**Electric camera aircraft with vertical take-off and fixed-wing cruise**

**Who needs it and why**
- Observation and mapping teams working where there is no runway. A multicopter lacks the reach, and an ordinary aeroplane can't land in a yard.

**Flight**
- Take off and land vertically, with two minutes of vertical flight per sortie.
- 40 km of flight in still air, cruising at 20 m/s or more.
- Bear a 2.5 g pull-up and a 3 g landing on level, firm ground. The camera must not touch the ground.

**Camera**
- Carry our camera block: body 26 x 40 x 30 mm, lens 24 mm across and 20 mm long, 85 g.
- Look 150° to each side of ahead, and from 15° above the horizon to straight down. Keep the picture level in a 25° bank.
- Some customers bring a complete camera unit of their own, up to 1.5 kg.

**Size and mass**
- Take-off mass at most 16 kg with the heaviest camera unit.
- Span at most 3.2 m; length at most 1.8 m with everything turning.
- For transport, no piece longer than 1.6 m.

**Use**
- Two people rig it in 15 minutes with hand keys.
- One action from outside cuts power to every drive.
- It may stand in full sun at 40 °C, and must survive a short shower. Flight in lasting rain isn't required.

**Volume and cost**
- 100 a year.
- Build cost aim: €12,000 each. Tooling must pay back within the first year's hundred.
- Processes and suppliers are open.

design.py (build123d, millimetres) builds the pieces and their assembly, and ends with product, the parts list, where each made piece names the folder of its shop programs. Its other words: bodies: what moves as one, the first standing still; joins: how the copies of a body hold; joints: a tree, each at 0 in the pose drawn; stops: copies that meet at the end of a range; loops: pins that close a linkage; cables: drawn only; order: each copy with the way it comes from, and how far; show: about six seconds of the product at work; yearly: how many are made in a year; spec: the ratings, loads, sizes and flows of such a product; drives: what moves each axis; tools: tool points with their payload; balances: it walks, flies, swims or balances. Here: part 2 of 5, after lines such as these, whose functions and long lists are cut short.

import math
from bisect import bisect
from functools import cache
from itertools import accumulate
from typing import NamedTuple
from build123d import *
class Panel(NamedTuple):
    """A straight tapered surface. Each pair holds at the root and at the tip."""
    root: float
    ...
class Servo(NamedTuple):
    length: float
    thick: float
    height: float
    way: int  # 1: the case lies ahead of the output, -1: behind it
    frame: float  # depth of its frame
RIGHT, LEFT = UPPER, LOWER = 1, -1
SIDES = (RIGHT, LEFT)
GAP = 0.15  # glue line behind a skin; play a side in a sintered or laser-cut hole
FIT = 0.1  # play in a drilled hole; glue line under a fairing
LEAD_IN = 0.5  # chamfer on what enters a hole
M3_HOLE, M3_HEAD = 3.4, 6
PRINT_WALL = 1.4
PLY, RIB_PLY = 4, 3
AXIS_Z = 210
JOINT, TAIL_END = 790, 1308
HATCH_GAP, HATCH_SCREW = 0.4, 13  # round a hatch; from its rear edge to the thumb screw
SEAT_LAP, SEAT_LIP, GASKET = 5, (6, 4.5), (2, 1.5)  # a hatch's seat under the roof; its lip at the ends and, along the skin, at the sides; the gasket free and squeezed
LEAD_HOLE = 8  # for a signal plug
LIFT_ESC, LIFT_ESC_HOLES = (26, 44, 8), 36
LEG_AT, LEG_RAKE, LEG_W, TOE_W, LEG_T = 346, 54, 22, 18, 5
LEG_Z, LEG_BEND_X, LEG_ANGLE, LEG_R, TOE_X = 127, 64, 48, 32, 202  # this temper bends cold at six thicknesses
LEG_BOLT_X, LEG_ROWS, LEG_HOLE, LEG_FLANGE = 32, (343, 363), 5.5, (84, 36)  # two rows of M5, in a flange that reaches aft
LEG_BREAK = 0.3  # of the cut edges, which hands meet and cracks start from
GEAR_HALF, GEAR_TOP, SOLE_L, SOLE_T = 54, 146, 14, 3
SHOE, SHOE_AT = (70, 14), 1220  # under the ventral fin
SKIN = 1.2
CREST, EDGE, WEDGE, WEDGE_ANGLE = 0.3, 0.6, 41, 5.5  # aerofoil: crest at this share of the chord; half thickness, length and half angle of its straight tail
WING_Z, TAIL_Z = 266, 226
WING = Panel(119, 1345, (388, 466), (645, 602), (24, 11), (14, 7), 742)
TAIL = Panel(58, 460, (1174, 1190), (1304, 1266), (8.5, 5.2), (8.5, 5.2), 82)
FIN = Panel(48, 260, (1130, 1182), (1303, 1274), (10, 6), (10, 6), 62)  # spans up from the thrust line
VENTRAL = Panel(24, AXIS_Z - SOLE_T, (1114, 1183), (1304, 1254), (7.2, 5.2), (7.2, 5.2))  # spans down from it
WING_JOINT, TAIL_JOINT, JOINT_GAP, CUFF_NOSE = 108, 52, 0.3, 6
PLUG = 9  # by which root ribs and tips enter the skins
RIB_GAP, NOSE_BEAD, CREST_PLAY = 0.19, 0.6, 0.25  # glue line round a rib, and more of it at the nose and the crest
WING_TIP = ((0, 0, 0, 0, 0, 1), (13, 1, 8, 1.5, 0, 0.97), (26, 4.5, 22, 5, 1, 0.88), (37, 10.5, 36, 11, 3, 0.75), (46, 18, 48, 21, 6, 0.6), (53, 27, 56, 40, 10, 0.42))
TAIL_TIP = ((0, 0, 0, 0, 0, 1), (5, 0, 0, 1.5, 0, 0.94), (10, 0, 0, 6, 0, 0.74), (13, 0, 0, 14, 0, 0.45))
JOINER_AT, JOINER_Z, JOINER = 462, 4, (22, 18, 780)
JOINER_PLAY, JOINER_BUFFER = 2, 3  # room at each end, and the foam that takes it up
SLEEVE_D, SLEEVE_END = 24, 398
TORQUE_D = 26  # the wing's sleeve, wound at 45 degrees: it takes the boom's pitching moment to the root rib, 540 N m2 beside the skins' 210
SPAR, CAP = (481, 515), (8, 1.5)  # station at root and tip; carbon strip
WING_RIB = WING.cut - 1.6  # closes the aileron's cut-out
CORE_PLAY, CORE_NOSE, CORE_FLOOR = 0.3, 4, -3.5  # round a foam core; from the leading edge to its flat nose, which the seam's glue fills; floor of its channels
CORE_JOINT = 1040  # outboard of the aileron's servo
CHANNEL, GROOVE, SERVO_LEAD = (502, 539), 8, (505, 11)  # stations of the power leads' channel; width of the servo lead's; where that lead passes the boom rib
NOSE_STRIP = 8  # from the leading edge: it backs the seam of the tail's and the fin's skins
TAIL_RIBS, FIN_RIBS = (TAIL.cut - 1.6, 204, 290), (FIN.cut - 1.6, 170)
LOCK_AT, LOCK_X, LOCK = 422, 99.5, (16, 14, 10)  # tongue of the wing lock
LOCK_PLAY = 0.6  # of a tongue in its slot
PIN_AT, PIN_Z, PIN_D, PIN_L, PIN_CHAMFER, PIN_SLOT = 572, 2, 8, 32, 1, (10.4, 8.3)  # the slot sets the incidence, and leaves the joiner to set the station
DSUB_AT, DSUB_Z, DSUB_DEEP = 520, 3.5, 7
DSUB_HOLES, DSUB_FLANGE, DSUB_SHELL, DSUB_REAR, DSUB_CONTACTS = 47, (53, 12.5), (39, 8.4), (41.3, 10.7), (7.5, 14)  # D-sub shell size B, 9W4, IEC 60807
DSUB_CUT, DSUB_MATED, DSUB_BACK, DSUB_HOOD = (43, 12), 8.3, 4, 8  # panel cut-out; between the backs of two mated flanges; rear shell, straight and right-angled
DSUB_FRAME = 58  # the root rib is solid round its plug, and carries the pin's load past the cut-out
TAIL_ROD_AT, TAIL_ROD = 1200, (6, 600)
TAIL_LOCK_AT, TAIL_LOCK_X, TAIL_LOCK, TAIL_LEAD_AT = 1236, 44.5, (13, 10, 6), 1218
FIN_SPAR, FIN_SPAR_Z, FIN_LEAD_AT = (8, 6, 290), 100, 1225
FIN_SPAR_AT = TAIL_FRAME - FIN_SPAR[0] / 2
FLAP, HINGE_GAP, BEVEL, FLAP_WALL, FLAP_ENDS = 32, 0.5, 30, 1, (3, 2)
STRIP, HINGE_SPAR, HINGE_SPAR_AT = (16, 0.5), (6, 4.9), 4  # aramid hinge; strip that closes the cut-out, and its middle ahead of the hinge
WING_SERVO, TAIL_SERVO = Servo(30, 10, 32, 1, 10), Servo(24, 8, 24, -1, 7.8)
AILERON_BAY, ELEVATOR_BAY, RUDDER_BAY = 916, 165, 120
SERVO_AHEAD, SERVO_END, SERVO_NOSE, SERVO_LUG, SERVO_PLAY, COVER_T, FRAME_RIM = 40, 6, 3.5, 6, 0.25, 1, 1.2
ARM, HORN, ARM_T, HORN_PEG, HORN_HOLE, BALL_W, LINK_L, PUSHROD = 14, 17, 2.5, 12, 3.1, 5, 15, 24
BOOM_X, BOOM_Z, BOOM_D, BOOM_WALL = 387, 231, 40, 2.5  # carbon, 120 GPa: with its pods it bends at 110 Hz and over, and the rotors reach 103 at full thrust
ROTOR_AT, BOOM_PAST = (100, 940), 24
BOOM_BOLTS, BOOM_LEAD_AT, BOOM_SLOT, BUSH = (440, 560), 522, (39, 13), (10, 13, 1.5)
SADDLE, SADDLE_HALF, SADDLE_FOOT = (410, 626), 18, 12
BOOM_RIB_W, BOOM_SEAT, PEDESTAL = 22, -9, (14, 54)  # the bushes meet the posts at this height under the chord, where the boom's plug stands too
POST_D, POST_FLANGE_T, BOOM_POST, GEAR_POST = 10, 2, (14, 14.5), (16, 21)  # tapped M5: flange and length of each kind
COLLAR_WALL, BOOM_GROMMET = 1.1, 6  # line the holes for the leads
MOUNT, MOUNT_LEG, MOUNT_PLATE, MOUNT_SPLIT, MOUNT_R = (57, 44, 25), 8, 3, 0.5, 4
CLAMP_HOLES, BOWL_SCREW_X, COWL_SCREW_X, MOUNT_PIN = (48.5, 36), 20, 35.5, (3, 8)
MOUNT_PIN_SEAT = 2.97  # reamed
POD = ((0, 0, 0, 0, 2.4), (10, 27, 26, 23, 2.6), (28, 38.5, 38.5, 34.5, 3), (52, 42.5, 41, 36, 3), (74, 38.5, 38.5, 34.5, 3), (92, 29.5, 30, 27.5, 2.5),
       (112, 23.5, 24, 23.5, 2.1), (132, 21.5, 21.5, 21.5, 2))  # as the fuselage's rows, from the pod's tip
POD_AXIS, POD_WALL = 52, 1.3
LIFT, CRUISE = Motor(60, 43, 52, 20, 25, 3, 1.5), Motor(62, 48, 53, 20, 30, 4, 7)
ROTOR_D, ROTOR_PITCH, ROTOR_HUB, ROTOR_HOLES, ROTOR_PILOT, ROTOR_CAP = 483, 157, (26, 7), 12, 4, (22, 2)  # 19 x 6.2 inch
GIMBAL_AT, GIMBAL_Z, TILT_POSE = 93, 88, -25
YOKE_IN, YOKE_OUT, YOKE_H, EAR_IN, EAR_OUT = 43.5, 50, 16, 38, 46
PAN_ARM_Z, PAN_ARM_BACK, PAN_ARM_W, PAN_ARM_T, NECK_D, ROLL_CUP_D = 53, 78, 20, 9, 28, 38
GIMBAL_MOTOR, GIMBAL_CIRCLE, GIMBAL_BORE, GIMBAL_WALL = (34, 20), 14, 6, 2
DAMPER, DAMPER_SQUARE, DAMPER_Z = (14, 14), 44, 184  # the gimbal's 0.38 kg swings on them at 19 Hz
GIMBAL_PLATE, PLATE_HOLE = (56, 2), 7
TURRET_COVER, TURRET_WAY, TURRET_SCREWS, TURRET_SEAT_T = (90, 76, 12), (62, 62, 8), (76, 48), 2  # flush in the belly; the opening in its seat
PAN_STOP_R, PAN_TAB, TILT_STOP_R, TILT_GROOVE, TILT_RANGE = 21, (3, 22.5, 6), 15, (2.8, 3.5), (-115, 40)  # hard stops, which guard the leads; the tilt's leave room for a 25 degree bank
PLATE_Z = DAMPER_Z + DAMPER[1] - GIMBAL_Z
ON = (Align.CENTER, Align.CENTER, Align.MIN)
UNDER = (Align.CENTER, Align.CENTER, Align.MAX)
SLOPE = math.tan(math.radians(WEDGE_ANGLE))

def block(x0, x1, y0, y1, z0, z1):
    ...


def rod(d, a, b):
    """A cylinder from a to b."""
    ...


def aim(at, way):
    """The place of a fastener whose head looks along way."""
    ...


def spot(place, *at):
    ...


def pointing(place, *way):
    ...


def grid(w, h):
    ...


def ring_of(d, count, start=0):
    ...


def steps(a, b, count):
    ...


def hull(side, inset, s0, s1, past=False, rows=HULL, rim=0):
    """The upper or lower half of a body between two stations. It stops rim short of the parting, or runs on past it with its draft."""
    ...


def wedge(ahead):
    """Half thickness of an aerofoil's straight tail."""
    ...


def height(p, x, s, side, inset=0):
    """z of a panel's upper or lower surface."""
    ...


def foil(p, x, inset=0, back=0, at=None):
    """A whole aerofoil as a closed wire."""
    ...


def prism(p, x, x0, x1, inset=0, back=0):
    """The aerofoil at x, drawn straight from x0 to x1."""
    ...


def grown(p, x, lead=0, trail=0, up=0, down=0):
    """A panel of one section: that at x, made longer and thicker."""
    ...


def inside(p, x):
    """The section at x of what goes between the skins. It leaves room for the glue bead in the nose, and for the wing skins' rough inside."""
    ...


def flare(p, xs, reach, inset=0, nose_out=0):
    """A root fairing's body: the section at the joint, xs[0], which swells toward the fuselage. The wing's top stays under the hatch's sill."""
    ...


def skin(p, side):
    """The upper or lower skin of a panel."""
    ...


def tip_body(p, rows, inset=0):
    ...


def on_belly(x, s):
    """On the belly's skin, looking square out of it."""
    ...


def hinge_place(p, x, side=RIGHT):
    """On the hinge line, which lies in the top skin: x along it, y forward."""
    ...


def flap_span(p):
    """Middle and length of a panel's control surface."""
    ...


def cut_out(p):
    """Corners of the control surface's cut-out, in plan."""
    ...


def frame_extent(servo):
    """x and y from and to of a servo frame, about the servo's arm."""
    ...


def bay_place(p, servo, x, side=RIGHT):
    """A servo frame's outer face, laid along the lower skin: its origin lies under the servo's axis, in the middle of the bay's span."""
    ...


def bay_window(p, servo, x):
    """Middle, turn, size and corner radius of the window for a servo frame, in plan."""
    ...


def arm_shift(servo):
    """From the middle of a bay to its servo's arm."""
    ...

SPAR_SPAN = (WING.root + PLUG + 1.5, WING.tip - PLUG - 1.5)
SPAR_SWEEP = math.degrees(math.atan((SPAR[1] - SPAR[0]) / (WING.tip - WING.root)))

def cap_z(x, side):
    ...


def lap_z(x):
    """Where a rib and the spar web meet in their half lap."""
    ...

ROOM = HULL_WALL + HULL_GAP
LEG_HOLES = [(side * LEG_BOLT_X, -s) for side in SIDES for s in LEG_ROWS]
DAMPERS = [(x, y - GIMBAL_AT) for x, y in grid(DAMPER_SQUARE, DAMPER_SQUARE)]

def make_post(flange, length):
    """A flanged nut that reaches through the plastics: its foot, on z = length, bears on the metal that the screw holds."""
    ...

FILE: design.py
def make_gear_pad():
    """Outside the belly: a flat seat for the undercarriage."""
    with BuildPart() as part:
        with BuildSketch(Plane.XY.offset(LEG_Z)):
            with Locations((0, -sum(LEG_ROWS) / 2)):
                RectangleRounded(2 * GEAR_HALF, LEG_FLANGE[1] + 2, 4)
            with Locations(*LEG_HOLES):
                Circle(POST_D / 2 + GAP, mode=Mode.SUBTRACT)
        extrude(amount=20)
        add(hull(LOWER, -0.03, LEG_AT - 25, LEG_AT + 40), mode=Mode.SUBTRACT)
    return part.part


LEG_TURN = math.radians(LEG_ANGLE)
LEG_ROUND = (LEG_R + LEG_T / 2) * math.tan(LEG_TURN / 2)  # from a corner of the middle plane to the start of its bend
LEG_DROP = LEG_Z - LEG_T - SOLE_T
LEG_STRAIGHT = LEG_DROP / math.sin(LEG_TURN) - 2 * LEG_ROUND
TOE_START = LEG_BEND_X + LEG_DROP / math.tan(LEG_TURN) + LEG_ROUND
TOE_R = 5


def make_undercarriage():
    """One spring bow for both legs; the top of its flange lies on z = 0."""
    knee, ankle = LEG_BEND_X - LEG_ROUND, (TOE_START, LEG_RAKE, -LEG_DROP)
    shin = Plane((knee + (LEG_R + LEG_T) * math.sin(LEG_TURN), 0, (LEG_R + LEG_T) * (math.cos(LEG_TURN) - 1)), x_dir=(math.cos(LEG_TURN), 0, -math.sin(LEG_TURN)), z_dir=(math.sin(LEG_TURN), 0, math.cos(LEG_TURN)))
    with BuildPart() as part:
        with BuildSketch() as flange:
            Rectangle(knee, LEG_W, align=(Align.MIN, Align.CENTER))
            with Locations((0, LEG_W / 2)):
                Rectangle(LEG_FLANGE[0] / 2, LEG_FLANGE[1], align=(Align.MIN, Align.MAX))
            fillet([v for v in flange.vertices() if math.isclose(v.X, LEG_FLANGE[0] / 2) and v.Y < 0], TOE_R)
            with Locations(*[(LEG_BOLT_X, LEG_AT - s) for s in LEG_ROWS]):
                Circle(LEG_HOLE / 2, mode=Mode.SUBTRACT)
        extrude(amount=-LEG_T)
        with BuildSketch(Plane.YZ.offset(knee)):
            Rectangle(LEG_W, LEG_T, align=(Align.CENTER, Align.MAX))
        revolve(axis=Axis((knee, 0, -LEG_T - LEG_R), (0, 1, 0)), revolution_arc=LEG_ANGLE)
        with BuildSketch(shin):
            Polygon((0, -LEG_W / 2), (LEG_STRAIGHT, LEG_RAKE - TOE_W / 2), (LEG_STRAIGHT, LEG_RAKE + TOE_W / 2), (0, LEG_W / 2), align=None)
        extrude(amount=-LEG_T)
        with BuildSketch(Plane(ankle, x_dir=(0, 1, 0), z_dir=(1, 0, 0))):
            Rectangle(TOE_W, LEG_T, align=(Align.CENTER, Align.MAX))
        revolve(axis=Axis((TOE_START, 0, LEG_R - LEG_DROP), (0, 1, 0)), revolution_arc=LEG_ANGLE)
        with BuildSketch(Plane(ankle)) as toe:
            Rectangle(TOE_X - TOE_START, TOE_W, align=(Align.MIN, Align.CENTER))
            fillet(toe.vertices().group_by(Axis.X)[-1], TOE_R)
        extrude(amount=-LEG_T)
        mirror(about=Plane.YZ)
        across = lambda edge: any(math.isclose(edge.length, size, abs_tol=0.001) for size in (LEG_T, LEG_W, TOE_W))  # through the sheet, or where a bend begins
        chamfer([e for e in part.edges() if not e.is_closed and not across(e)], LEG_BREAK)
    return part.part


def make_sole():
    with BuildPart() as part:
        with BuildSketch():
            RectangleRounded(SOLE_L, TOE_W - 2, TOE_R - 1)
        extrude(amount=SOLE_T)
    return part.part


def make_ventral_fin():
    """The third foot, which also guards the pusher."""
    down = Pos(0, 0, AXIS_Z) * Rot(0, 90, 0)
    outer, inner = (Solid.make_loft([foil(VENTRAL, x, inset) for x in steps(VENTRAL.root - inset, VENTRAL.tip - 2 * inset, 3)]).moved(down) for inset in (0, POD_WALL))
    socket = block(-9, 9, 5.5 - FIN_SPAR_AT, -5.5 - FIN_SPAR_AT, FIN_SPAR_Z - 2, AXIS_Z)
    with BuildPart() as part:
        add(outer)
        add(inner.cut(socket), mode=Mode.SUBTRACT)
        with BuildSketch(Plane((0, -SHOE_AT, SOLE_T))):
            SlotOverall(*SHOE, 90)  # foot
        extrude(amount=2)
        add(hull(LOWER, -FIT, VENTRAL.lead[0] - 10, TAIL_END + 5), mode=Mode.SUBTRACT)
        with Locations((0, -FIN_SPAR_AT, FIN_SPAR_Z)):
            Cylinder(FIN_SPAR[0] / 2 + GAP, 100, align=ON, mode=Mode.SUBTRACT)
    return part.part


def make_tail_shoe():
    with BuildPart() as part:
        with BuildSketch():
            SlotOverall(*SHOE, 90)
        extrude(amount=SOLE_T)
    return part.part


# ---------------------------------------------------------------- wing and tail

BEHIND = SKIN + RIB_GAP
RIB_BACK = FLAP + HINGE_SPAR_AT + HINGE_SPAR[0] / 2 + GAP  # from the trailing edge to the end of a rib that meets the hinge spar
BOOM_WINDOWS = [*((s, (POST_D + 0.6,) * 2, POST_D / 2 + 0.3) for s in BOOM_BOLTS), (BOOM_LEAD_AT, (PEDESTAL[0] + 1, PEDESTAL[1] + 1), 2.2)]  # station, size, corner radius
CUFF = WING_JOINT + JOINT_GAP
TAIL_CUFF = TAIL_JOINT + JOINT_GAP
LOCK_SEAT, TAIL_LOCK_SEAT = 13, 5.8


def make_skin(p, side, bay=None, holes=()):
    with BuildPart() as part:
        add(skin(p, side))
        with BuildSketch() as routed:
            Polygon(*cut_out(p), align=None)
            fillet(routed.vertices().group_by(Axis.X)[0].sort_by(Axis.Y)[-1], 2)
            if bay:
                middle, turn, size, r = bay_window(p, *bay)
                with Locations(middle):
                    RectangleRounded(*size, r, turn)
            for s, size, r in holes:
                with Locations((BOOM_X, -s)):
                    Circle(r) if size[0] == size[1] else RectangleRounded(*size, r)
        extrude(amount=30, both=True, mode=Mode.SUBTRACT)
    return part.part


def make_right_upper_wing_skin():
    return make_skin(WING, UPPER)


def make_right_lower_wing_skin():
    return make_skin(WING, LOWER, (WING_SERVO, AILERON_BAY), BOOM_WINDOWS)


def make_left_upper_wing_skin():
    return mirror(make_right_upper_wing_skin(), Plane.YZ)


def make_left_lower_wing_skin():
    return mirror(make_right_lower_wing_skin(), Plane.YZ)


def make_right_upper_tail_skin():
    return make_skin(TAIL, UPPER)


def make_right_lower_tail_skin():
    return make_skin(TAIL, LOWER, (TAIL_SERVO, ELEVATOR_BAY))


def make_left_upper_tail_skin():
    return mirror(make_right_upper_tail_skin(), Plane.YZ)


def make_left_lower_tail_skin():
    return mirror(make_right_lower_tail_skin(), Plane.YZ)


def make_left_fin_skin():
    return make_skin(FIN, UPPER)


def make_right_fin_skin():
    return make_skin(FIN, LOWER, (TAIL_SERVO, RUDDER_BAY))


def rib_outline(p, x, inset=BEHIND):
    """Flat, with x the station and y the height."""
    back = RIB_BACK if x > p.cut else 24
    return Face(foil(inside(p, x + RIB_PLY / 2), x, inset, back, lambda s, z: Vector(s, z)))


def rib_window(x, s0, s1):
    """Middle, length and height of the widest slot between two stations that leaves a wing rib its flanges."""
    top, low = (side * min(abs(height(WING, x, s, side, BEHIND + 3.2)) for s in (s0 + 4, s1 - 4)) for side in (UPPER, LOWER))
    return ((s0 + s1) / 2, (top + low) / 2), s1 - s0, min(top - low, s1 - s0 - 1)


def make_wing_rib():
    x = WING_RIB
    spar, lead = WING.at(SPAR, x), WING.at(WING.lead, x)
    with BuildPart() as part:
        with BuildSketch():
            add(rib_outline(WING, x))
            for side in (UPPER, LOWER):
                with Locations((spar, cap_z(x + RIB_PLY / 2, side) + side * 4.95)):
                    Rectangle(CAP[0] + 0.3, 10, mode=Mode.SUBTRACT)
            with Locations((spar, lap_z(x))):
                Rectangle(RIB_PLY + 0.25, 30, align=(Align.CENTER, Align.MAX), mode=Mode.SUBTRACT)  # half lap
            for middle, long, high in (rib_window(x, spar + 12, WING.at(WING.trail, x) - 68), rib_window(x, lead + 14, spar - 12)):
                with Locations(middle):
                    SlotOverall(long, high, mode=Mode.SUBTRACT)
        extrude(amount=RIB_PLY / 2, both=True)
    return part.part


# Rigid, heat-resistant foam fills the wing ahead of and behind its spar, and keeps the dark skins from wrinkling in the sun
BAYS = {"inner": (WING.root + PLUG + 2, BOOM_X - BOOM_RIB_W / 2), "middle": (BOOM_X + BOOM_RIB_W / 2, WING_RIB - RIB_PLY / 2), "outer": (WING_RIB + RIB_PLY / 2, CORE_JOINT),
        "tip": (CORE_JOINT, WING.tip - PLUG)}
CORES = [(bay, part) for bay in BAYS for part in ("nose", "rear")]
CORE_IN = SKIN + GAP
AT_WING_RIB = (WING_RIB, -WING.at(SPAR, WING_RIB) - 22)  # where the servo's lead passes it


def core_plan(bay, part):
    """Corners of a core in plan: front and rear at its inner end, then rear and front at its outer."""
    def edges(x):
        spar, clear = WING.at(SPAR, x), CAP[0] / 2 + CORE_PLAY
        if part == "nose":
            return WING.at(WING.lead, x) + CORE_NOSE, JOINER_AT - TORQUE_D / 2 - CORE_PLAY if bay == "inner" else spar - clear
        return spar + clear, WING.at(WING.trail, x) - RIB_BACK - CORE_PLAY
    return [(x, -s) for x, way in ((BAYS[bay][0] + CORE_PLAY, 1), (BAYS[bay][1] - CORE_PLAY, -1)) for s in edges(x)[::way]]


def core_channel(bay):
    """Ends and width of the channel for the leads in a rear core."""
    if bay == "inner":
        return *((x, -sum(CHANNEL) / 2) for x in (WING.root, BOOM_X)), CHANNEL[1] - CHANNEL[0]
    if bay == "middle":
        return (BOOM_X, -SERVO_LEAD[0]), AT_WING_RIB, GROOVE
    notch = spot(CONTROLS[0].frame, frame_extent(WING_SERVO)[0][0], sum(servo_span(WING_SERVO)) / 2, 0)
    return AT_WING_RIB, (notch.X, notch.Y), GROOVE


def core_pocket():
    """Middle, turn, size and corner radius of the pocket for the aileron's servo."""
    middle, turn, size, r = bay_window(WING, WING_SERVO, AILERON_BAY)
    return middle, turn, (size[0] + 1, size[1] + 3), r


@cache
def make_core(bay, which):
    with BuildPart() as part:
        add(Solid.make_loft([foil(WING, x, CORE_IN) for x in BAYS[bay]]))
        with BuildSketch():
            Polygon(*core_plan(bay, which), align=None)
            if (bay, which) == ("outer", "rear"):
                middle, turn, size, r = core_pocket()
                with Locations(middle):
                    RectangleRounded(*size, r, turn, mode=Mode.SUBTRACT)
        extrude(amount=30, both=True, mode=Mode.INTERSECT)
        if which == "rear" and bay != "tip":
            a, b, wide = core_channel(bay)
            with BuildSketch(Plane.XY.offset(CORE_FLOOR)):
                with Locations((Vector(a) + Vector(b)) / 2):
                    Rectangle(math.dist(a, b) + 6, wide, math.degrees(math.atan2(b[1] - a[1], b[0] - a[0])))
            extrude(amount=30, mode=Mode.SUBTRACT)
    return part.part


def make_left_core(bay, which):
    return mirror(make_core(bay, which), Plane.YZ)


def behind_nose(p, x):
    return p.at(p.lead, x) + NOSE_STRIP


def make_nose_strip(p, rib):
    """From a rib to the tip: both skins lap it, and meet on its nose."""
    ends = (rib + RIB_PLY / 2 + CORE_PLAY, p.tip - PLUG - CORE_PLAY)
    with BuildPart() as part:
        add(Solid.make_loft([foil(grown(p, x, -FIT), x, SKIN + GAP) for x in ends]))
        with BuildSketch():
            Polygon(*[(x, -behind_nose(p, x) + ahead) for x, ahead in ((p.root, 20), (p.root, 0), (p.tip, 0), (p.tip, 20))], align=None)
        extrude(amount=15, both=True, mode=Mode.INTERSECT)
    return part.part


def make_tail_nose_strip():
    return make_nose_strip(TAIL, TAIL_RIBS[0])


def make_fin_nose_strip():
    return make_nose_strip(FIN, FIN_RIBS[0])


def make_small_rib(p, x, spar_at, spar_d, lead_at):
    with BuildPart() as part:
        with BuildSketch():
            add(rib_outline(p, x))
            with Locations((spar_at, 0)):
                Circle(spar_d / 2 + GAP, mode=Mode.SUBTRACT)
            if x < p.cut:
                with Locations((lead_at + 4, 0)):
                    SlotOverall(20, 6, mode=Mode.SUBTRACT)  # for the servo's lead
            else:
                with Locations((behind_nose(p, x + RIB_PLY / 2) + FIT, 0)):
                    Rectangle(20, 20, align=(Align.MAX, Align.CENTER), mode=Mode.SUBTRACT)  # for the nose strip
        extrude(amount=RIB_PLY / 2, both=True)
    return part.part


def make_tail_rib(k):
    return make_small_rib(TAIL, TAIL_RIBS[k], TAIL_ROD_AT, TAIL_ROD[0], TAIL_LEAD_AT)


def make_fin_rib(k):
    return make_small_rib(FIN, FIN_RIBS[k], FIN_SPAR_AT, FIN_SPAR[0], FIN_LEAD_AT)


def along_spar(x):
    return (x - SPAR_SPAN[0]) / math.cos(math.radians(SPAR_SWEEP))


def make_spar_web():
    """Flat, with x along the spar from its inner end."""
    with BuildPart() as part:
        with BuildSketch():
            Polygon(*[(along_spar(x), cap_z(x, side) - side * 0.05) for side in (LOWER, UPPER) for x in SPAR_SPAN[::-side]], align=None)
            for x, wide in ((WING_RIB, RIB_PLY), (BOOM_X, BOOM_RIB_W / 2)):
                with Locations((along_spar(x), lap_z(x) - 0.1)):
                    Rectangle(wide + 0.25, 30, align=(Align.CENTER, Align.MIN), mode=Mode.SUBTRACT)  # half laps
        extrude(amount=RIB_PLY / 2, both=True)
    return part.part


def make_sleeve_plug():
    with BuildPart() as part:
        Cylinder(JOINER[0] / 2 - FIT, PLY, align=ON)
    return part.part


def make_joiner_buffer():
    with BuildPart() as part:
        Cylinder(JOINER[0] / 2 - 0.5, JOINER_BUFFER, align=UNDER)
    return part.part


def make_boom_rib():
    """The hard point for a boom, about its own middle plane."""
    half, spar = BOOM_RIB_W / 2, WING.at(SPAR, BOOM_X)
    section = inside(WING, BOOM_X + half)
    core = [block(-1.5, 1.5, -400, -640, -20, 30), block(-half - 2, half + 2, POST_D - BOOM_BOLTS[0], -POST_D - BOOM_BOLTS[1], -20, 30)]
    with BuildPart() as part:
        add(prism(section, BOOM_X, -half, half, SKIN + GAP, 40))
        add(prism(section, BOOM_X, -half - 1, half + 1, BEHIND + PRINT_WALL, 30).cut(*core), mode=Mode.SUBTRACT)
        add(block(-half, half, -WING.at(WING.trail, BOOM_X) + 58, -700, -20, 30), mode=Mode.SUBTRACT)
        with BuildSketch(Plane.YZ):
            with Locations((-JOINER_AT, JOINER_Z)):
                Circle(TORQUE_D / 2 + GAP)
            for side in (UPPER, LOWER):
                with Locations((-spar, cap_z(BOOM_X + half, side) + side * 4.95)):
                    Rectangle(CAP[0] + 0.9, 10)
            with Locations((-BOOM_LEAD_AT, DSUB_Z)):
                SlotOverall(2 * DSUB_CONTACTS[1] + 8, 7)  # for the power leads
            with Locations((-SERVO_LEAD[0], SERVO_LEAD[1])):
                Circle(2.5)
        extrude(amount=half, both=True, mode=Mode.SUBTRACT)
        add([block(-half, half, -spar - 1.75, -spar + 1.75, -20, lap_z(BOOM_X)), *(block(k * half / 2, k * half, -spar - 2, -spar + 2, -20, 30) for k in SIDES)], mode=Mode.SUBTRACT)
        with Locations((0, -BOOM_LEAD_AT, BOOM_SEAT + DSUB_MATED)):
            Box(PEDESTAL[0] + 0.6, PEDESTAL[1] + 0.6, 20, align=UNDER, mode=Mode.SUBTRACT)  # for the boom's socket
            Box(*DSUB_CUT[::-1], DSUB_HOOD + 0.3, align=ON, mode=Mode.SUBTRACT)
            with GridLocations(0, DSUB_HOLES, 1, 2):
                Cylinder(0.88, 6.5, align=ON, mode=Mode.SUBTRACT)
        with Locations(*[(0, -s, BOOM_SEAT + BOOM_POST[1] - POST_FLANGE_T) for s in BOOM_BOLTS]):
            Cylinder(POST_D / 2 + GAP, 30, align=UNDER, mode=Mode.SUBTRACT)
            Cylinder(BOOM_POST[0] / 2 + 0.3, 30, align=ON, mode=Mode.SUBTRACT)
    return part.part


def make_boom_post():
    return make_post(*BOOM_POST)


def make_right_root_rib():
    root, inner = WING.root, WING.root + PLUG
    bosses = [rod(TORQUE_D + 4, (CUFF, -JOINER_AT, JOINER_Z), (inner + 2, -JOINER_AT, JOINER_Z)), rod(PIN_D + 6, (CUFF, -PIN_AT, PIN_Z), (inner + 2, -PIN_AT, PIN_Z)),
              block(CUFF, CUFF + 6, -LOCK_AT - 12, -LOCK_AT + 12, -20, 30), block(CUFF, root + 1, -DSUB_AT - DSUB_FRAME / 2, -DSUB_AT + DSUB_FRAME / 2, -20, 30)]
    with BuildPart() as part:
        add(prism(grown(WING, root, CUFF_NOSE), root, CUFF, root))
        add(prism(inside(WING, inner), inner, root, inner, BEHIND + FIT, 24))
        add(prism(inside(WING, inner), inner, CUFF + 2.5, inner + 1, BEHIND + FIT + PRINT_WALL, 36).cut(*bosses), mode=Mode.SUBTRACT)
        with BuildSketch(Plane.XY):
            Polygon((CUFF - 1, 48 - WING.trail[0]), (CUFF - 1, -WING.trail[0] - 1), (CUFF + 3, -WING.trail[0] - 1), (CUFF + 3, 42 - WING.trail[0]), align=None)  # relief at the trailing edge
        extrude(amount=10, both=True, mode=Mode.SUBTRACT)
        with Locations((CUFF - LOCK[0] / 2, -LOCK_AT, JOINER_Z)):
            Box(*LOCK)
        chamfer(part.faces().sort_by(Axis.X)[0].edges(), 1)
        with Locations((LOCK_X, -LOCK_AT, JOINER_Z + LOCK[2] / 2)):
            CounterBoreHole(2.2, 2.5, 8, LOCK[2])  # for an M4 insert
        with BuildSketch(Plane.YZ.offset(CUFF)):
            with Locations((-JOINER_AT, JOINER_Z)):
                Circle(TORQUE_D / 2 + 3)
                Circle(TORQUE_D / 2 + GAP, mode=Mode.SUBTRACT)
            with Locations((-PIN_AT, PIN_Z)):
                Circle(PIN_D / 2 + 2.5)
                Circle(PIN_D / 2 + GAP, mode=Mode.SUBTRACT)
        extrude(amount=-JOINT_GAP)  # lands, on which the wing stops
        with BuildSketch(Plane.YZ.offset(CUFF)):
            with Locations((-JOINER_AT, JOINER_Z)):
                Circle(TORQUE_D / 2 + GAP)
            with Locations((-DSUB_AT, DSUB_Z)):
                RectangleRounded(*DSUB_CUT, 2)
                with GridLocations(DSUB_HOLES, 0, 2, 1):
                    Circle(0.88)
        extrude(amount=25, mode=Mode.SUBTRACT)
        with BuildSketch(Plane.YZ.offset(CUFF)):
            with Locations((-DSUB_AT, DSUB_Z)):
                RectangleRounded(DSUB_FLANGE[0] + 0.6, DSUB_FLANGE[1] + 0.6, 1)
        extrude(amount=1, mode=Mode.SUBTRACT)
        add(rod(PIN_D + 2 * GAP, (CUFF, -PIN_AT, PIN_Z), (CUFF + PIN_L / 2, -PIN_AT, PIN_Z)), mode=Mode.SUBTRACT)
    return part.part


def make_left_root_rib():
    return mirror(make_right_root_rib(), Plane.YZ)


def make_wing_pin():
    with BuildPart() as part:
        Cylinder(PIN_D / 2, PIN_L)
        chamfer(part.edges().filter_by(GeomType.CIRCLE), PIN_CHAMFER)
    return part.part


def make_right_wing_fairing():
    """The wing's root on the fuselage, about the wing's chord plane."""
    xs, face = steps(WING_JOINT, 58, 5), WING_JOINT
    bosses = [rod(SLEEVE_D + 4, (50, -JOINER_AT, JOINER_Z), (face, -JOINER_AT, JOINER_Z)), rod(PIN_SLOT[0] + 5, (50, -PIN_AT, PIN_Z), (face, -PIN_AT, PIN_Z)),
              block(90.5, face, -LOCK_AT - 9.5, -LOCK_AT + 9.5, -3.5, 40), block(90.5, face, -DSUB_AT - 28.5, -DSUB_AT + 28.5, DSUB_Z - 8.2, DSUB_Z + 8.2)]
    with BuildPart() as part:
        add(flare(WING, xs, 20, 0, CUFF_NOSE))
        add(flare(WING, xs, 20, PRINT_WALL, CUFF_NOSE).cut(*bosses), mode=Mode.SUBTRACT)
        add(hull(UPPER, -FIT, 340, 760).moved(Pos(0, 0, -WING_Z)), mode=Mode.SUBTRACT)
        with BuildSketch(Plane.YZ.offset(face)):
            with Locations((-JOINER_AT, JOINER_Z)):
                Circle(SLEEVE_D / 2 + GAP)
            with Locations((-PIN_AT, PIN_Z)):
                SlotOverall(*PIN_SLOT)
            with Locations((-LOCK_AT, JOINER_Z + GAP - LOCK_PLAY / 2)):
                Rectangle(LOCK[1] + LOCK_PLAY, LOCK[2] + LOCK_PLAY)
            with Locations((-DSUB_AT, DSUB_Z)):
                RectangleRounded(*DSUB_CUT, 2)
                with GridLocations(DSUB_HOLES, 0, 2, 1):
                    Circle(0.88)
        extrude(amount=-40, mode=Mode.SUBTRACT)
        with BuildSketch(Plane.YZ.offset(face)):
            with Locations((-DSUB_AT, DSUB_Z)):
                RectangleRounded(DSUB_FLANGE[0] + 1.6, DSUB_FLANGE[1] + 1.4, 1)  # the socket floats
        extrude(amount=-DSUB_DEEP, mode=Mode.SUBTRACT)
        add(Solid.make_cone(PIN_D / 2 + 1, PIN_D / 2, 1, Plane((face, -PIN_AT, PIN_Z), z_dir=(-1, 0, 0))), mode=Mode.SUBTRACT)  # lead-in
        with Locations((LOCK_X, -LOCK_AT, LOCK_SEAT)):
            Hole(2.25, 6)
            Cylinder(4.2, 20, align=ON, mode=Mode.SUBTRACT)
    return part.part


def make_left_wing_fairing():
    return mirror(make_right_wing_fairing(), Plane.YZ)


def make_right_wing_tip():
    with BuildPart() as part:
        add(tip_body(WING, WING_TIP))
        add(prism(inside(WING, WING.tip), WING.tip, WING.tip - PLUG, WING.tip + 0.5, BEHIND + FIT, RIB_BACK + 0.3))
        add(tip_body(WING, WING_TIP[:-1], PRINT_WALL), mode=Mode.SUBTRACT)
        add(prism(inside(WING, WING.tip), WING.tip, WING.tip - PLUG - 1, WING.tip + 3, BEHIND + FIT + PRINT_WALL, RIB_BACK + 1.8), mode=Mode.SUBTRACT)
    return part.part


def make_left_wing_tip():
    return mirror(make_right_wing_tip(), Plane.YZ)


def make_small_tip(p):
    with BuildPart() as part:
        add(tip_body(p, TAIL_TIP))
        add(prism(inside(p, p.tip), p.tip, p.tip - PLUG, p.tip + 0.5, BEHIND, RIB_BACK + 0.3))
    return part.part


def make_tail_tip():
    return make_small_tip(TAIL)


def make_fin_tip():
    return make_small_tip(FIN)


def make_tail_root_rib():
    inner = TAIL.root + PLUG
    with BuildPart() as part:
        add(prism(TAIL, TAIL.root, TAIL_CUFF, TAIL.root))
        add(prism(inside(TAIL, inner), inner, TAIL.root, inner, BEHIND, 38))
        with Locations((TAIL_CUFF - TAIL_LOCK[0] / 2, -TAIL_LOCK_AT, 0)):
            Box(*TAIL_LOCK)
        chamfer(part.faces().sort_by(Axis.X)[0].edges(), 0.8)
        add(rod(TAIL_ROD[0] + 5, (TAIL_JOINT, -TAIL_ROD_AT, 0), (TAIL_CUFF, -TAIL_ROD_AT, 0)))  # land, on which the half stops
        with Locations((TAIL_LOCK_X, -TAIL_LOCK_AT, 0)):
            Cylinder(2, TAIL_LOCK[2], mode=Mode.SUBTRACT)  # for an M3 insert
        with BuildSketch(Plane.YZ.offset(TAIL_JOINT)):
            with Locations((-TAIL_ROD_AT, 0)):
                Circle(TAIL_ROD[0] / 2 + GAP)
            with Locations((-TAIL_LEAD_AT, 0)):
                Circle(LEAD_HOLE / 2)
        extrude(amount=20, mode=Mode.SUBTRACT)
    return part.part

def make_right_tail_fairing():
    xs, face = steps(TAIL_JOINT, 16, 3), TAIL_JOINT
    bosses = [block(10, face, -TAIL_ROD_AT - 5, -TAIL_ROD_AT + 5, -20, 20), block(10, face, -TAIL_LOCK_AT - 7, -TAIL_LOCK_AT + 7, -20, 20)]
    with BuildPart() as part:
        add(flare(TAIL, xs, 20))
        add(flare(TAIL, xs, 20, PRINT_WALL).cut(*bosses), mode=Mode.SUBTRACT)
        add(hull(UPPER, -FIT, 1140, TAIL_END + 10, True).moved(Pos(0, 0, -TAIL_Z)), mode=Mode.SUBTRACT)
        with BuildSketch(Plane.YZ.offset(face)):
            with Locations((-TAIL_ROD_AT, 0)):
                Circle(TAIL_ROD[0] / 2 + GAP)
            with Locations((-TAIL_LEAD_AT, 0)):
                Circle(LEAD_HOLE / 2)
        extrude(amount=-40, mode=Mode.SUBTRACT)
        with Locations((face, -TAIL_LOCK_AT, GAP - LOCK_PLAY / 2)):
            Box(2 * TAIL_LOCK[0], TAIL_LOCK[1] + LOCK_PLAY, TAIL_LOCK[2] + LOCK_PLAY, mode=Mode.SUBTRACT)
        with Locations((TAIL_LOCK_X, -TAIL_LOCK_AT, TAIL_LOCK_SEAT)):
            Hole(1.7, 4)
            Cylinder(3.2, 10, align=ON, mode=Mode.SUBTRACT)
    return part.part


def make_left_tail_fairing():
    return mirror(make_right_tail_fairing(), Plane.YZ)


def make_fin_root():
    """In the fin's own frame: x up from the thrust line."""
    xs, inner = steps(FIN.root, 24, 3), FIN.root + PLUG
    with BuildPart() as part:
        add(flare(FIN, xs, 14))
        add(flare(FIN, xs, 14, PRINT_WALL).cut(block(10, inner, -FIN_SPAR_AT - 6, -FIN_SPAR_AT + 6, -20, 20)), mode=Mode.SUBTRACT)
        add(hull(UPPER, -FIT, 1100, TAIL_END + 10).moved(ON_FIN.inverse()), mode=Mode.SUBTRACT)
        add(prism(inside(FIN, inner), inner, FIN.root, inner, BEHIND, 38))
        add(prism(inside(FIN, inner), inner, FIN.root, inner, BEHIND + PRINT_WALL, 40).cut(block(10, inner, -FIN_SPAR_AT - 6, -FIN_SPAR_AT + 6, -20, 20)), mode=Mode.SUBTRACT)
        with BuildSketch(Plane.YZ.offset(inner)):
            with Locations((-FIN_SPAR_AT, 0)):
                Circle(FIN_SPAR[0] / 2 + GAP)
            with Locations((-FIN_LEAD_AT, 0)):
                Circle(LEAD_HOLE / 2)
        extrude(amount=-40, mode=Mode.SUBTRACT)
    return part.part


ON_WING, ON_TAIL, ON_FIN = Pos(0, 0, WING_Z), Pos(0, 0, TAIL_Z), Pos(0, 0, AXIS_Z) * Rot(0, -90, 0)


# ---------------------------------------------------------------- controls

class Control(NamedTuple):
    name: str
    panel: Panel
    base: Location
    side: int
    hand: int  # 1: the servo's output points along +x
    servo: Servo
    bay: float
    throw: float  # degrees each way

    @property
    def flap(self):
        return self.base * hinge_place(self.panel, flap_span(self.panel)[0], self.side)

    @property
    def horn(self):
        return self.base * hinge_place(self.panel, self.bay, self.side) * Pos(self.hand * arm_shift(self.servo), 0, 0)

    @property
    def frame(self):
        return self.base * bay_place(self.panel, self.servo, self.bay, self.side) * Pos(self.hand * arm_shift(self.servo), 0, 0)

    @property
    def output(self):
        return self.frame * Pos(0, 0, servo_z(self.servo))

    @property
    def links(self):
        """The balls on the servo's arm and on the horn: x along their screws, y toward the other."""
        ends = [spot(place, self.hand * (ARM_T + BALL_W) / 2, 0, -drop) for place, drop in ((self.output, ARM), (self.horn, HORN))]
        across = pointing(self.horn, self.hand, 0, 0)
        return [Location(Plane(a, x_dir=across, z_dir=across.cross(b - a))) for a, b in (ends, ends[::-1])]


def servo_z(servo):
    return COVER_T + 0.05 + servo.thick / 2


CONTROLS = [Control("right aileron", WING, ON_WING, RIGHT, 1, WING_SERVO, AILERON_BAY, 20), Control("left aileron", WING, ON_WING, LEFT, -1, WING_SERVO, AILERON_BAY, 20),
            Control("right elevator", TAIL, ON_TAIL, RIGHT, 1, TAIL_SERVO, ELEVATOR_BAY, 25), Control("left elevator", TAIL, ON_TAIL, LEFT, 1, TAIL_SERVO, ELEVATOR_BAY, 25),
            Control("rudder", FIN, ON_FIN, RIGHT, 1, TAIL_SERVO, RUDDER_BAY, 25)]


def flap_under(aft):
    """z of a control surface's underside, from its hinge line."""
    return -wedge(FLAP) - wedge(FLAP - aft)


def flap_profile():
    """Outline and hollow of the profile, as (y, z) about the hinge line."""
    lean = math.tan(math.radians(BEVEL))
    chin = HINGE_GAP + lean * (2 * wedge(FLAP) - 1.5)
    outline = [(-HINGE_GAP, -SLOPE * HINGE_GAP), (-FLAP, -SLOPE * FLAP), (-FLAP, flap_under(FLAP)), (-chin, flap_under(chin)), (-HINGE_GAP, -1)]
    front, end = HINGE_GAP + 1.3 * FLAP_WALL, FLAP - 10
    hollow = [(-front, -SLOPE * front - FLAP_WALL), (-end, -SLOPE * end - FLAP_WALL), (-end, flap_under(end) + FLAP_WALL), (-chin - 0.6, flap_under(chin + 0.6) + FLAP_WALL)]
    return outline, hollow


PEG = Pos(0, -HORN_PEG, flap_under(HORN_PEG)) * Rot(180 - WEDGE_ANGLE, 0, 0)  # on the underside, with z out of it


def peg_place(c):
    return c.flap.inverse() * c.horn * PEG


def make_flap(c):
    length, (outline, hollow) = flap_span(c.panel)[1], flap_profile()
    skew = c.side * math.tan(math.radians(c.panel.sweep))
    with BuildPart() as part:
        with BuildSketch(Plane.YZ):
            Polygon(*outline, align=None)
            Polygon(*hollow, align=None, mode=Mode.SUBTRACT)
        extrude(amount=length / 2 + 10, both=True)
        with BuildSketch():
            Polygon(*[(k * length / 2 + skew * y, y) for k, y in ((-1, -40), (1, -40), (1, 5), (-1, 5))], align=None)  # the ends lie along the stream
        extrude(amount=15, both=True, mode=Mode.INTERSECT)
        with Locations(peg_place(c)):
            Cylinder(HORN_HOLE / 2, 3.2, mode=Mode.SUBTRACT)
    return part.part


def make_right_aileron():
    return make_flap(CONTROLS[0])


def make_left_aileron():
    return make_flap(CONTROLS[1])


def make_right_elevator():
    return make_flap(CONTROLS[2])


def make_left_elevator():
    return make_flap(CONTROLS[3])


def make_rudder():
    return make_flap(CONTROLS[4])


def make_hinge_strip(p):
    with BuildPart() as part:
        with BuildSketch():
            RectangleRounded(flap_span(p)[1] - 4, STRIP[0], 1)
        extrude(amount=STRIP[1])
    return part.part


def hinge_spar_length(p):
    return flap_span(p)[1] + 1


def make_hinge_spar(p):
    with BuildPart() as part:
        Box(hinge_spar_length(p), *HINGE_SPAR)
    return part.part


def make_horn():
    """About the hinge line, which runs along x."""
    with BuildPart() as part:
        with BuildSketch(Plane(PEG)):
            with Locations((0, 2)):
                RectangleRounded(12, 17, 2)
        extrude(amount=1.4)
        with Locations(PEG):
            Cylinder(1.5, 0.9, align=UNDER)
        with BuildSketch(Plane.YZ):
            with BuildLine():
                Polyline((2.4, 2.4 - HORN), (-6.5, flap_under(6.5) - 0.7), (-21, flap_under(21) - 0.7), (-2, -2.7 - HORN), close=True)
            make_face()
            with Locations((0, -HORN)):
                Circle(3.5)
                Circle(1.05, mode=Mode.SUBTRACT)
        extrude(amount=ARM_T / 2, both=True)
    return part.part


def cover_holes(servo):
    (x0, x1), (y0, y1) = frame_extent(servo)
    return [(x, y) for x in (x0 + 4, x1 - 4) for y in (y0 + 4, y1 - 4)]


def servo_span(servo):
    return sorted((-servo.way * SERVO_END, servo.way * (servo.length - SERVO_END)))


def make_servo_frame(servo):
    """Its outer face lies on z = 0, and the servo's arm in x = 0. The cover shuts the servo in on its lugs."""
    (x0, x1), (y0, y1) = frame_extent(servo)
    a, b = servo_span(servo)
    foot, play = -SERVO_NOSE - servo.height, SERVO_PLAY
    with BuildPart() as part:
        with BuildSketch():
            with Locations(((x0 + x1) / 2, (y0 + y1) / 2)):
                RectangleRounded(x1 - x0, y1 - y0, 3)
        extrude(amount=servo.frame)
        with BuildSketch():
            with Locations(((x0 + x1) / 2, (y0 + y1) / 2)):
                RectangleRounded(x1 - x0 - 2 * FRAME_RIM, y1 - y0 - 2 * FRAME_RIM, 3 - FRAME_RIM)
        extrude(amount=COVER_T, mode=Mode.SUBTRACT)
        add([block(foot - play, play - SERVO_NOSE, a - play, b + play, 0, servo.frame), block(-SERVO_NOSE, 2, -9, 9, 0, servo.frame),
             block(-SERVO_NOSE - 13 - play, play - SERVO_NOSE - 7, a - SERVO_LUG - play, b + SERVO_LUG + play, 0, servo_z(servo) + 1),
             block(x0, foot, (a + b) / 2 - 4, (a + b) / 2 + 4, 3, servo.frame)], mode=Mode.SUBTRACT)  # case, arm, lugs, lead
        with Locations(*[(x, y, servo.frame) for x, y in cover_holes(servo)]):
            Hole(0.88)
    return part.part


def make_right_wing_servo_frame():
    return make_servo_frame(WING_SERVO)


def make_left_wing_servo_frame():
    return mirror(make_right_wing_servo_frame(), Plane.YZ)


def make_tail_servo_frame():
    return make_servo_frame(TAIL_SERVO)


def make_servo_cover(servo):
    (x0, x1), (y0, y1) = frame_extent(servo)
    less = FRAME_RIM + SERVO_PLAY
    with BuildPart() as part:
        with BuildSketch():
            with Locations(((x0 + x1) / 2, (y0 + y1) / 2)):
                RectangleRounded(x1 - x0 - 2 * less, y1 - y0 - 2 * less, 3 - less)
            SlotOverall(19, ARM_T + 1.2, 90, mode=Mode.SUBTRACT)
            with Locations(*cover_holes(servo)):
                Circle(1.2, mode=Mode.SUBTRACT)
        extrude(amount=COVER_T / 2, both=True)
    return part.part


def make_wing_servo_cover():
    return make_servo_cover(WING_SERVO)


def make_tail_servo_cover():
    return make_servo_cover(TAIL_SERVO)


# ---------------------------------------------------------------- booms

BOOM_MID = sum(ROTOR_AT) / 2
BOOM_L = ROTOR_AT[1] - ROTOR_AT[0] + 2 * BOOM_PAST
MOUNT_LEG_Y = (MOUNT[1] - MOUNT_LEG) / 2
BOOM_PINS = (ROTOR_AT[0] + MOUNT_LEG_Y, ROTOR_AT[1] - MOUNT_LEG_Y)
COWL_SEAT = 4


def make_boom():
    """Stock carbon tube, which its seller cuts and drills: along y, about its middle."""
    with BuildPart() as part:
        with BuildSketch(Plane.XZ):
            Circle(BOOM_D / 2)
            Circle(BOOM_D / 2 - BOOM_WALL, mode=Mode.SUBTRACT)
        extrude(amount=BOOM_L / 2, both=True)
        with Locations(*[(0, BOOM_MID - s, 0) for s in BOOM_BOLTS]):
            Cylinder((BUSH[0] + FIT) / 2, BOOM_D + 2, mode=Mode.SUBTRACT)
        with BuildSketch():
            with Locations((0, BOOM_MID - BOOM_LEAD_AT)):
                SlotOverall(*BOOM_SLOT, 90)
            with Locations(*[(0, BOOM_MID - s) for s in BOOM_PINS]):
                Circle((MOUNT_PIN[0] + FIT) / 2)
        extrude(amount=BOOM_D, mode=Mode.SUBTRACT)
    return part.part


BUSH_BORE, SADDLE_TOP = 5.3, WING_Z + BOOM_SEAT - BOOM_Z


def make_boom_bush():
    """Takes the bolt's preload through the tube and the saddle to the post; its flange bears on z = 0."""
    with BuildPart() as part:
        Cylinder(BUSH[0] / 2, BOOM_D / 2 + SADDLE_TOP, align=ON)
        chamfer(part.edges().group_by(Axis.Z)[-1], LEAD_IN)
        Cylinder(BUSH[1] / 2, BUSH[2], align=UNDER)
        Cylinder(BUSH_BORE / 2, 3 * BOOM_D, mode=Mode.SUBTRACT)
    return part.part


def make_right_saddle():
    """Between a boom and the wing, about the boom's axis."""
    def boat(less):
        front, rear, half = -SADDLE[0] - less, -SADDLE[1] + 4 * less, SADDLE_HALF - less
        side = lambda k: [Edge.make_bezier((0, front), (k * half, front), (k * half, front - 30)), Edge.make_line((k * half, front - 30), (k * half, rear + 55)),
                          Edge.make_bezier((k * half, rear + 55), (k * half, rear + 25), (k * 1.2, rear))]
        return Face(Wire([*side(1), Edge.make_line((1.2, rear), (-1.2, rear)), *side(-1)])).moved(Pos(0, 0, SADDLE_FOOT))
    wing = Solid.make_loft([foil(WING, x, -0.03) for x in (BOOM_X - 25, BOOM_X, BOOM_X + 25)]).moved(Pos(-BOOM_X, 0, WING_Z - BOOM_Z))
    bosses = [*((s, 8) for s in BOOM_BOLTS), (BOOM_LEAD_AT, PEDESTAL[1] / 2 + 1)]
    with BuildPart() as part:
        extrude(boat(0), WING_Z - BOOM_Z - SADDLE_FOOT, dir=(0, 0, 1))
        add(Solid.extrude(boat(2), (0, 0, 30)).cut(*(block(-20, 20, -s - half, -s + half, 0, 50) for s, half in bosses)), mode=Mode.SUBTRACT)
        add([wing, rod(BOOM_D, (0, 0, 0), (0, -SADDLE[1] - 10, 0))], mode=Mode.SUBTRACT)
        with Locations(*[(0, -s, BOOM_D / 2) for s in BOOM_BOLTS]):
            Cylinder(BUSH[0] / 2 + GAP, 40, mode=Mode.SUBTRACT)
        with BuildSketch(Plane((0, -BOOM_LEAD_AT, SADDLE_TOP))):
            RectangleRounded(*PEDESTAL, 2)  # carries the boom's plug into the wing
        extrude(amount=BOOM_D / 2 + 1 - SADDLE_TOP)
        with BuildSketch(Plane((0, -BOOM_LEAD_AT, BOOM_D / 2 + 1))):
            SlotOverall(*(size - 0.4 for size in BOOM_SLOT), 90)  # guards the leads from the edge of the tube's slot
        extrude(amount=-5)
        with BuildSketch(Plane((0, -BOOM_LEAD_AT, SADDLE_TOP + 1))):
            SlotOverall(*(size - 0.4 - 2 * COLLAR_WALL for size in BOOM_SLOT), 90)
        extrude(amount=-15, mode=Mode.SUBTRACT)
        with BuildSketch(Plane((0, -BOOM_LEAD_AT, SADDLE_TOP - DSUB_BACK - 0.3))):
            RectangleRounded(DSUB_REAR[1] + 0.6, DSUB_CUT[0], 2)
        extrude(amount=10, mode=Mode.SUBTRACT)
        with Locations(*[(0, k * DSUB_HOLES / 2 - BOOM_LEAD_AT, SADDLE_TOP) for k in SIDES]):
            Hole(0.88, 8)
    return part.part


def make_left_saddle():
    return mirror(make_right_saddle(), Plane.YZ)


def mount_half():
    """Half a tube clamp above the boom's axis, which runs along y: a plate on two legs."""
    with BuildPart() as part:
        with BuildSketch(Plane.XY.offset(MOUNT_SPLIT)):
            RectangleRounded(*MOUNT[:2], MOUNT_R)
        extrude(amount=MOUNT[2] - MOUNT_SPLIT)
        Box(MOUNT[0], MOUNT[1] - 2 * MOUNT_LEG, MOUNT[2] - MOUNT_PLATE, align=ON, mode=Mode.SUBTRACT)
        Cylinder(BOOM_D / 2, MOUNT[1], rotation=(90, 0, 0), mode=Mode.SUBTRACT)
    return part.part


MOUNT_TAP, MOUNT_EYE, CLAMP_SINK = 13, 11, 3  # depth of the clamp screws' threads; room under the motor's shaft; seat of the screws' heads
CAP_TAPS = [*((0, k * LIFT_ESC_HOLES / 2) for k in SIDES), *((k * BOWL_SCREW_X, 0) for k in SIDES)]


def make_motor_mount():
    blank = mount_half()
    with BuildPart() as part:
        add(blank)
        with Locations((0, 0, MOUNT[2])):
            Hole(MOUNT_EYE / 2, MOUNT_PLATE)
            with PolarLocations(LIFT.circle / 2, 4, 45):
                Hole(M3_HOLE / 2, MOUNT_PLATE)
            with Locations((0, -MOUNT_LEG_Y)):
                Hole(MOUNT_PIN_SEAT / 2, MOUNT_PIN[1])
        with Locations(*[(x, y, MOUNT_SPLIT) for x, y in grid(*CLAMP_HOLES)]):
            Cylinder(1.5, MOUNT_TAP, align=ON, mode=Mode.SUBTRACT)  # M3
            Cylinder(1.25, MOUNT[2], align=ON, mode=Mode.SUBTRACT)
    return part.part


def make_mount_cap():
    blank = mount_half()
    with BuildPart() as part:
        add(blank)
        with Locations((0, 0, MOUNT[2])):
            with GridLocations(*CLAMP_HOLES, 2, 2):
                CounterBoreHole(M3_HOLE / 2, M3_HEAD / 2, CLAMP_SINK, MOUNT[2])
            with Locations(*CAP_TAPS):
                Hole(1.5, 8)  # M3
    return part.part


def pod_half(side):
    """A thin half of a motor pod, about the motor's axis; its tip points along +y."""
    end = POD[-1][0]
    shift = Pos(0, POD_AXIS, 0)
    return hull(side, 0, 0, end, False, POD).moved(shift).cut(hull(side, POD_WALL, 0, end + 1, True, POD).moved(shift))


def make_pod_bowl():
    wall = pod_half(LOWER)
    posts = [rod(8.6, (k * BOWL_SCREW_X, 0, -MOUNT[2]), (k * BOWL_SCREW_X, 0, -45)) for k in SIDES]
    posts += [block(k * (COWL_SCREW_X - 3.5), k * 45, -3.5, 3.5, 0, -11) for k in SIDES]
    trim = hull(LOWER, POD_WALL / 2, 30, 75, True, POD).moved(Pos(0, POD_AXIS, 0))
    with BuildPart() as part:
        add(wall)
        add([p & trim for p in posts])
        with Locations(*[(k * BOWL_SCREW_X, 0, -MOUNT[2] - 3) for k in SIDES]):
            Cylinder(3, 20, align=UNDER, mode=Mode.SUBTRACT)
            Cylinder(1.7, 8, mode=Mode.SUBTRACT)
        with Locations(*[(k * COWL_SCREW_X, 0, 0) for k in SIDES]):
            Hole(1.15, 11)
        with BuildSketch(Plane.XY.offset(-MOUNT[2] - 9)):
            with GridLocations(8, 0, 3, 1):
                SlotOverall(30, 3, 90)  # air from the rotor leaves past the controller
        extrude(amount=-12, mode=Mode.SUBTRACT)
    return part.part


def make_pod_cowl():
    wall = pod_half(UPPER)
    posts = [block(k * (COWL_SCREW_X - 4.2), k * 45, -4.2, 4.2, 0, 45) for k in SIDES]
    trim = hull(UPPER, POD_WALL / 2, 30, 75, True, POD).moved(Pos(0, POD_AXIS, 0))
    with BuildPart() as part:
        add(wall)
        add([p & trim for p in posts])
        with Locations((0, 0, MOUNT[2])):
            Cylinder(LIFT.can / 2 + 1.5, 20, align=ON, mode=Mode.SUBTRACT)
        with Locations(*[(k * COWL_SCREW_X, 0, COWL_SEAT) for k in SIDES]):
            Cylinder(2.95, 40, align=ON, mode=Mode.SUBTRACT)
            Cylinder(1.6, 10, mode=Mode.SUBTRACT)
    return part.part


def make_rotor_cap():
    with BuildPart() as part:
        with BuildSketch():
            Circle(ROTOR_CAP[0] / 2)
            Circle(ROTOR_PILOT / 2, mode=Mode.SUBTRACT)
            with GridLocations(0, ROTOR_HOLES, 1, 2):
                Circle(1.6, mode=Mode.SUBTRACT)
        extrude(amount=ROTOR_CAP[1])
    return part.part


# ---------------------------------------------------------------- gimbal

GIMBAL_HOLES = ring_of(GIMBAL_CIRCLE, 3)
PAN_MOTOR = Pos(0, 0, PLATE_Z) * Rot(180, 0, 0) * Rot(0, 0, -90)
ROLL_MOTOR = Location(Plane((0, -YOKE_OUT - GIMBAL_MOTOR[1], 0), x_dir=(-1, 0, 0), z_dir=(0, 1, 0)))
TILT_MOTOR = Location(Plane((EAR_IN, 0, 0), x_dir=(0, 1, 0), z_dir=(-1, 0, 0)))
AXLE = Location(Plane((-EAR_OUT, 0, 0), x_dir=(0, 0, 1), z_dir=(1, 0, 0)))


def stator_screws(motor):
    return [motor * Pos(x, y, -GIMBAL_WALL) * Rot(180, 0, 0) for x, y in GIMBAL_HOLES]


def rotor_screws(motor):
    return [motor * Pos(x, y, GIMBAL_MOTOR[1] + GIMBAL_WALL) for x, y in GIMBAL_HOLES]


def screw_ways(places, reach):
    """Clearance holes for M2.5, and room for the heads and the key."""
    return [s for p in places for s in (rod(2.7, spot(p, 0, 0, 0.5), spot(p, 0, 0, -GIMBAL_WALL - 0.5)), rod(5, p.position, spot(p, 0, 0, reach)))]


COVER_SCREWS = [on_belly(x, GIMBAL_AT - y) for x, y in grid(*TURRET_SCREWS)]
COVER_INSERTS = [p * Pos(0, 0, -ROOM - GAP) for p in COVER_SCREWS]
PAN_LIMIT = 180 - math.degrees(math.asin((PAN_TAB[0] + 3) / 2 / PAN_STOP_R))  # where the neck's tab meets the M3 stop screw
TILT_STOP = aim((2.5 - EAR_OUT, -TILT_STOP_R, 0), (-1, 0, 0))


def belly_at_turret(inset):
    return hull(LOWER, inset, GIMBAL_AT - 55, GIMBAL_AT + 55)


def make_turret_seat():
    """Bonded in the belly, round the turret's opening."""
    with BuildPart() as part:
        with BuildSketch(Plane((0, -GIMBAL_AT, AXIS_Z - 10))):
            RectangleRounded(*(size + 2 * SEAT_LAP for size in TURRET_COVER[:2]), TURRET_COVER[2] + SEAT_LAP)
            RectangleRounded(*TURRET_WAY, mode=Mode.SUBTRACT)
        extrude(amount=-70)
        add(belly_at_turret(ROOM), mode=Mode.INTERSECT)
        add(belly_at_turret(ROOM + TURRET_SEAT_T).cut(*(rod(9, p.position, spot(p, 0, 0, -9)) for p in COVER_SCREWS)), mode=Mode.SUBTRACT)
        with Locations(*COVER_SCREWS):
            Hole(2, 10)  # for M3 inserts
    return part.part


def make_turret_cover():
    """The turret's base: it lies flush in the belly, and carries the dampers on four posts."""
    posts = [rod(DAMPER[0] - 4, (x, y, AXIS_Z - 70), (x, y, DAMPER_Z)) for x, y in DAMPERS]
    with BuildPart() as part:
        with BuildSketch(Plane((0, -GIMBAL_AT, AXIS_Z - 10))):
            RectangleRounded(*(size - 2 * HATCH_GAP for size in TURRET_COVER[:2]), TURRET_COVER[2] - HATCH_GAP)
            Circle(NECK_D / 2 + 4, mode=Mode.SUBTRACT)
            Rectangle(PAN_TAB[0] + 2, PAN_TAB[1] + 1, align=(Align.CENTER, Align.MAX), mode=Mode.SUBTRACT)  # lets the neck's tab in
        extrude(amount=-70)
        add(belly_at_turret(0), mode=Mode.INTERSECT)
        add(belly_at_turret(ROOM - 0.02).cut(*posts), mode=Mode.SUBTRACT)
        with Locations(*[(x, y, DAMPER_Z - 4) for x, y in DAMPERS]):
            Cylinder(M3_HOLE / 2, 4, align=ON, mode=Mode.SUBTRACT)
            Cylinder(M3_HEAD / 2 + 0.3, 40, align=UNDER, mode=Mode.SUBTRACT)
        with Locations(*COVER_SCREWS):
            Cylinder(M3_HOLE / 2, 8, mode=Mode.SUBTRACT)
    return part.part


def make_gimbal_plate():
    with BuildPart() as part:
        with BuildSketch():
            RectangleRounded(GIMBAL_PLATE[0], GIMBAL_PLATE[0], 6)
            with PolarLocations(GIMBAL_PLATE[0] / 2 + 4, 2):
                Circle(12, mode=Mode.SUBTRACT)
            with Locations(*grid(DAMPER_SQUARE, DAMPER_SQUARE), (0, PAN_STOP_R)):
                Circle(1.7, mode=Mode.SUBTRACT)
            with Locations(*[(p.position.X, p.position.Y) for p in stator_screws(PAN_MOTOR)]):
                Circle(1.4, mode=Mode.SUBTRACT)
            Circle(PLATE_HOLE / 2, mode=Mode.SUBTRACT)
        extrude(amount=GIMBAL_PLATE[1])
    return part.part


def make_pan_arm():
    top, under, seat = PLATE_Z - GIMBAL_MOTOR[1], PAN_ARM_Z - PAN_ARM_T, YOKE_OUT + GIMBAL_MOTOR[1]

    def elbow(outer, inner, wide):
        """The arm's side view, between two distances inside its outer face."""
        hub, r = (20 - PAN_ARM_BACK, PAN_ARM_Z - 20), 20
        line = lambda less: [Vector(-wide / 2, y, z) for y, z in ((0, hub[1] + r - less), (hub[0], hub[1] + r - less), (hub[0] - (r - less) * math.sqrt(0.5), hub[1] + (r - less) * math.sqrt(0.5)), (hub[0] - r + less, hub[1]), (hub[0] - r + less, 0))]
        a, b = line(outer), line(inner)
        edges = [e for p in (a, b) for e in (Edge.make_line(*p[:2]), Edge.make_three_point_arc(*p[1:4]), Edge.make_line(*p[3:]))]
        return Solid.extrude(Face(Wire([*edges, Edge.make_line(a[0], b[0]), Edge.make_line(a[-1], b[-1])])), (wide, 0, 0))
    with BuildPart() as part:
        add(elbow(0, PAN_ARM_T, PAN_ARM_W))
        fillet([e for e in part.edges() if abs(abs(e.center().X) - PAN_ARM_W / 2) < 0.01 and e.length > PAN_ARM_T + 1], 2)
        with Locations((0, 0, under - 0.5)):
            Cylinder(NECK_D / 2, top - under + 0.5, align=ON)
        with Locations((0, 0, top)):
            Box(*PAN_TAB, align=(Align.CENTER, Align.MAX, Align.MAX))  # meets the stop screw
        with BuildSketch(Plane.XZ.offset(PAN_ARM_BACK + 0.5)):
            Circle(ROLL_CUP_D / 2)
        extrude(amount=YOKE_OUT + 6 - PAN_ARM_BACK)
        fillet(part.edges().filter_by(GeomType.CIRCLE).sort_by(Axis.Y)[0], 0.4)
        add([elbow(1.8, PAN_ARM_BACK - seat - GIMBAL_WALL, PAN_ARM_W - 5), rod(NECK_D - 5, (0, 0, under - 1), (0, 0, top - GIMBAL_WALL)), rod(GIMBAL_BORE, (0, 0, under), (0, 0, top)),
             rod(GIMBAL_MOTOR[0] + 0.6, (0, -seat, 0), (0, -YOKE_OUT, 0)), rod(24, (0, -seat - GIMBAL_WALL, 0), (0, 1.8 - PAN_ARM_BACK, 0)),
             rod(GIMBAL_BORE, (0, -seat, 0), (0, -seat - 3, 0))], mode=Mode.SUBTRACT)  # duct for the leads, and the roll motor's cup
        add(screw_ways(rotor_screws(PAN_MOTOR), 3) + screw_ways(stator_screws(ROLL_MOTOR), 10), mode=Mode.SUBTRACT)
    return part.part
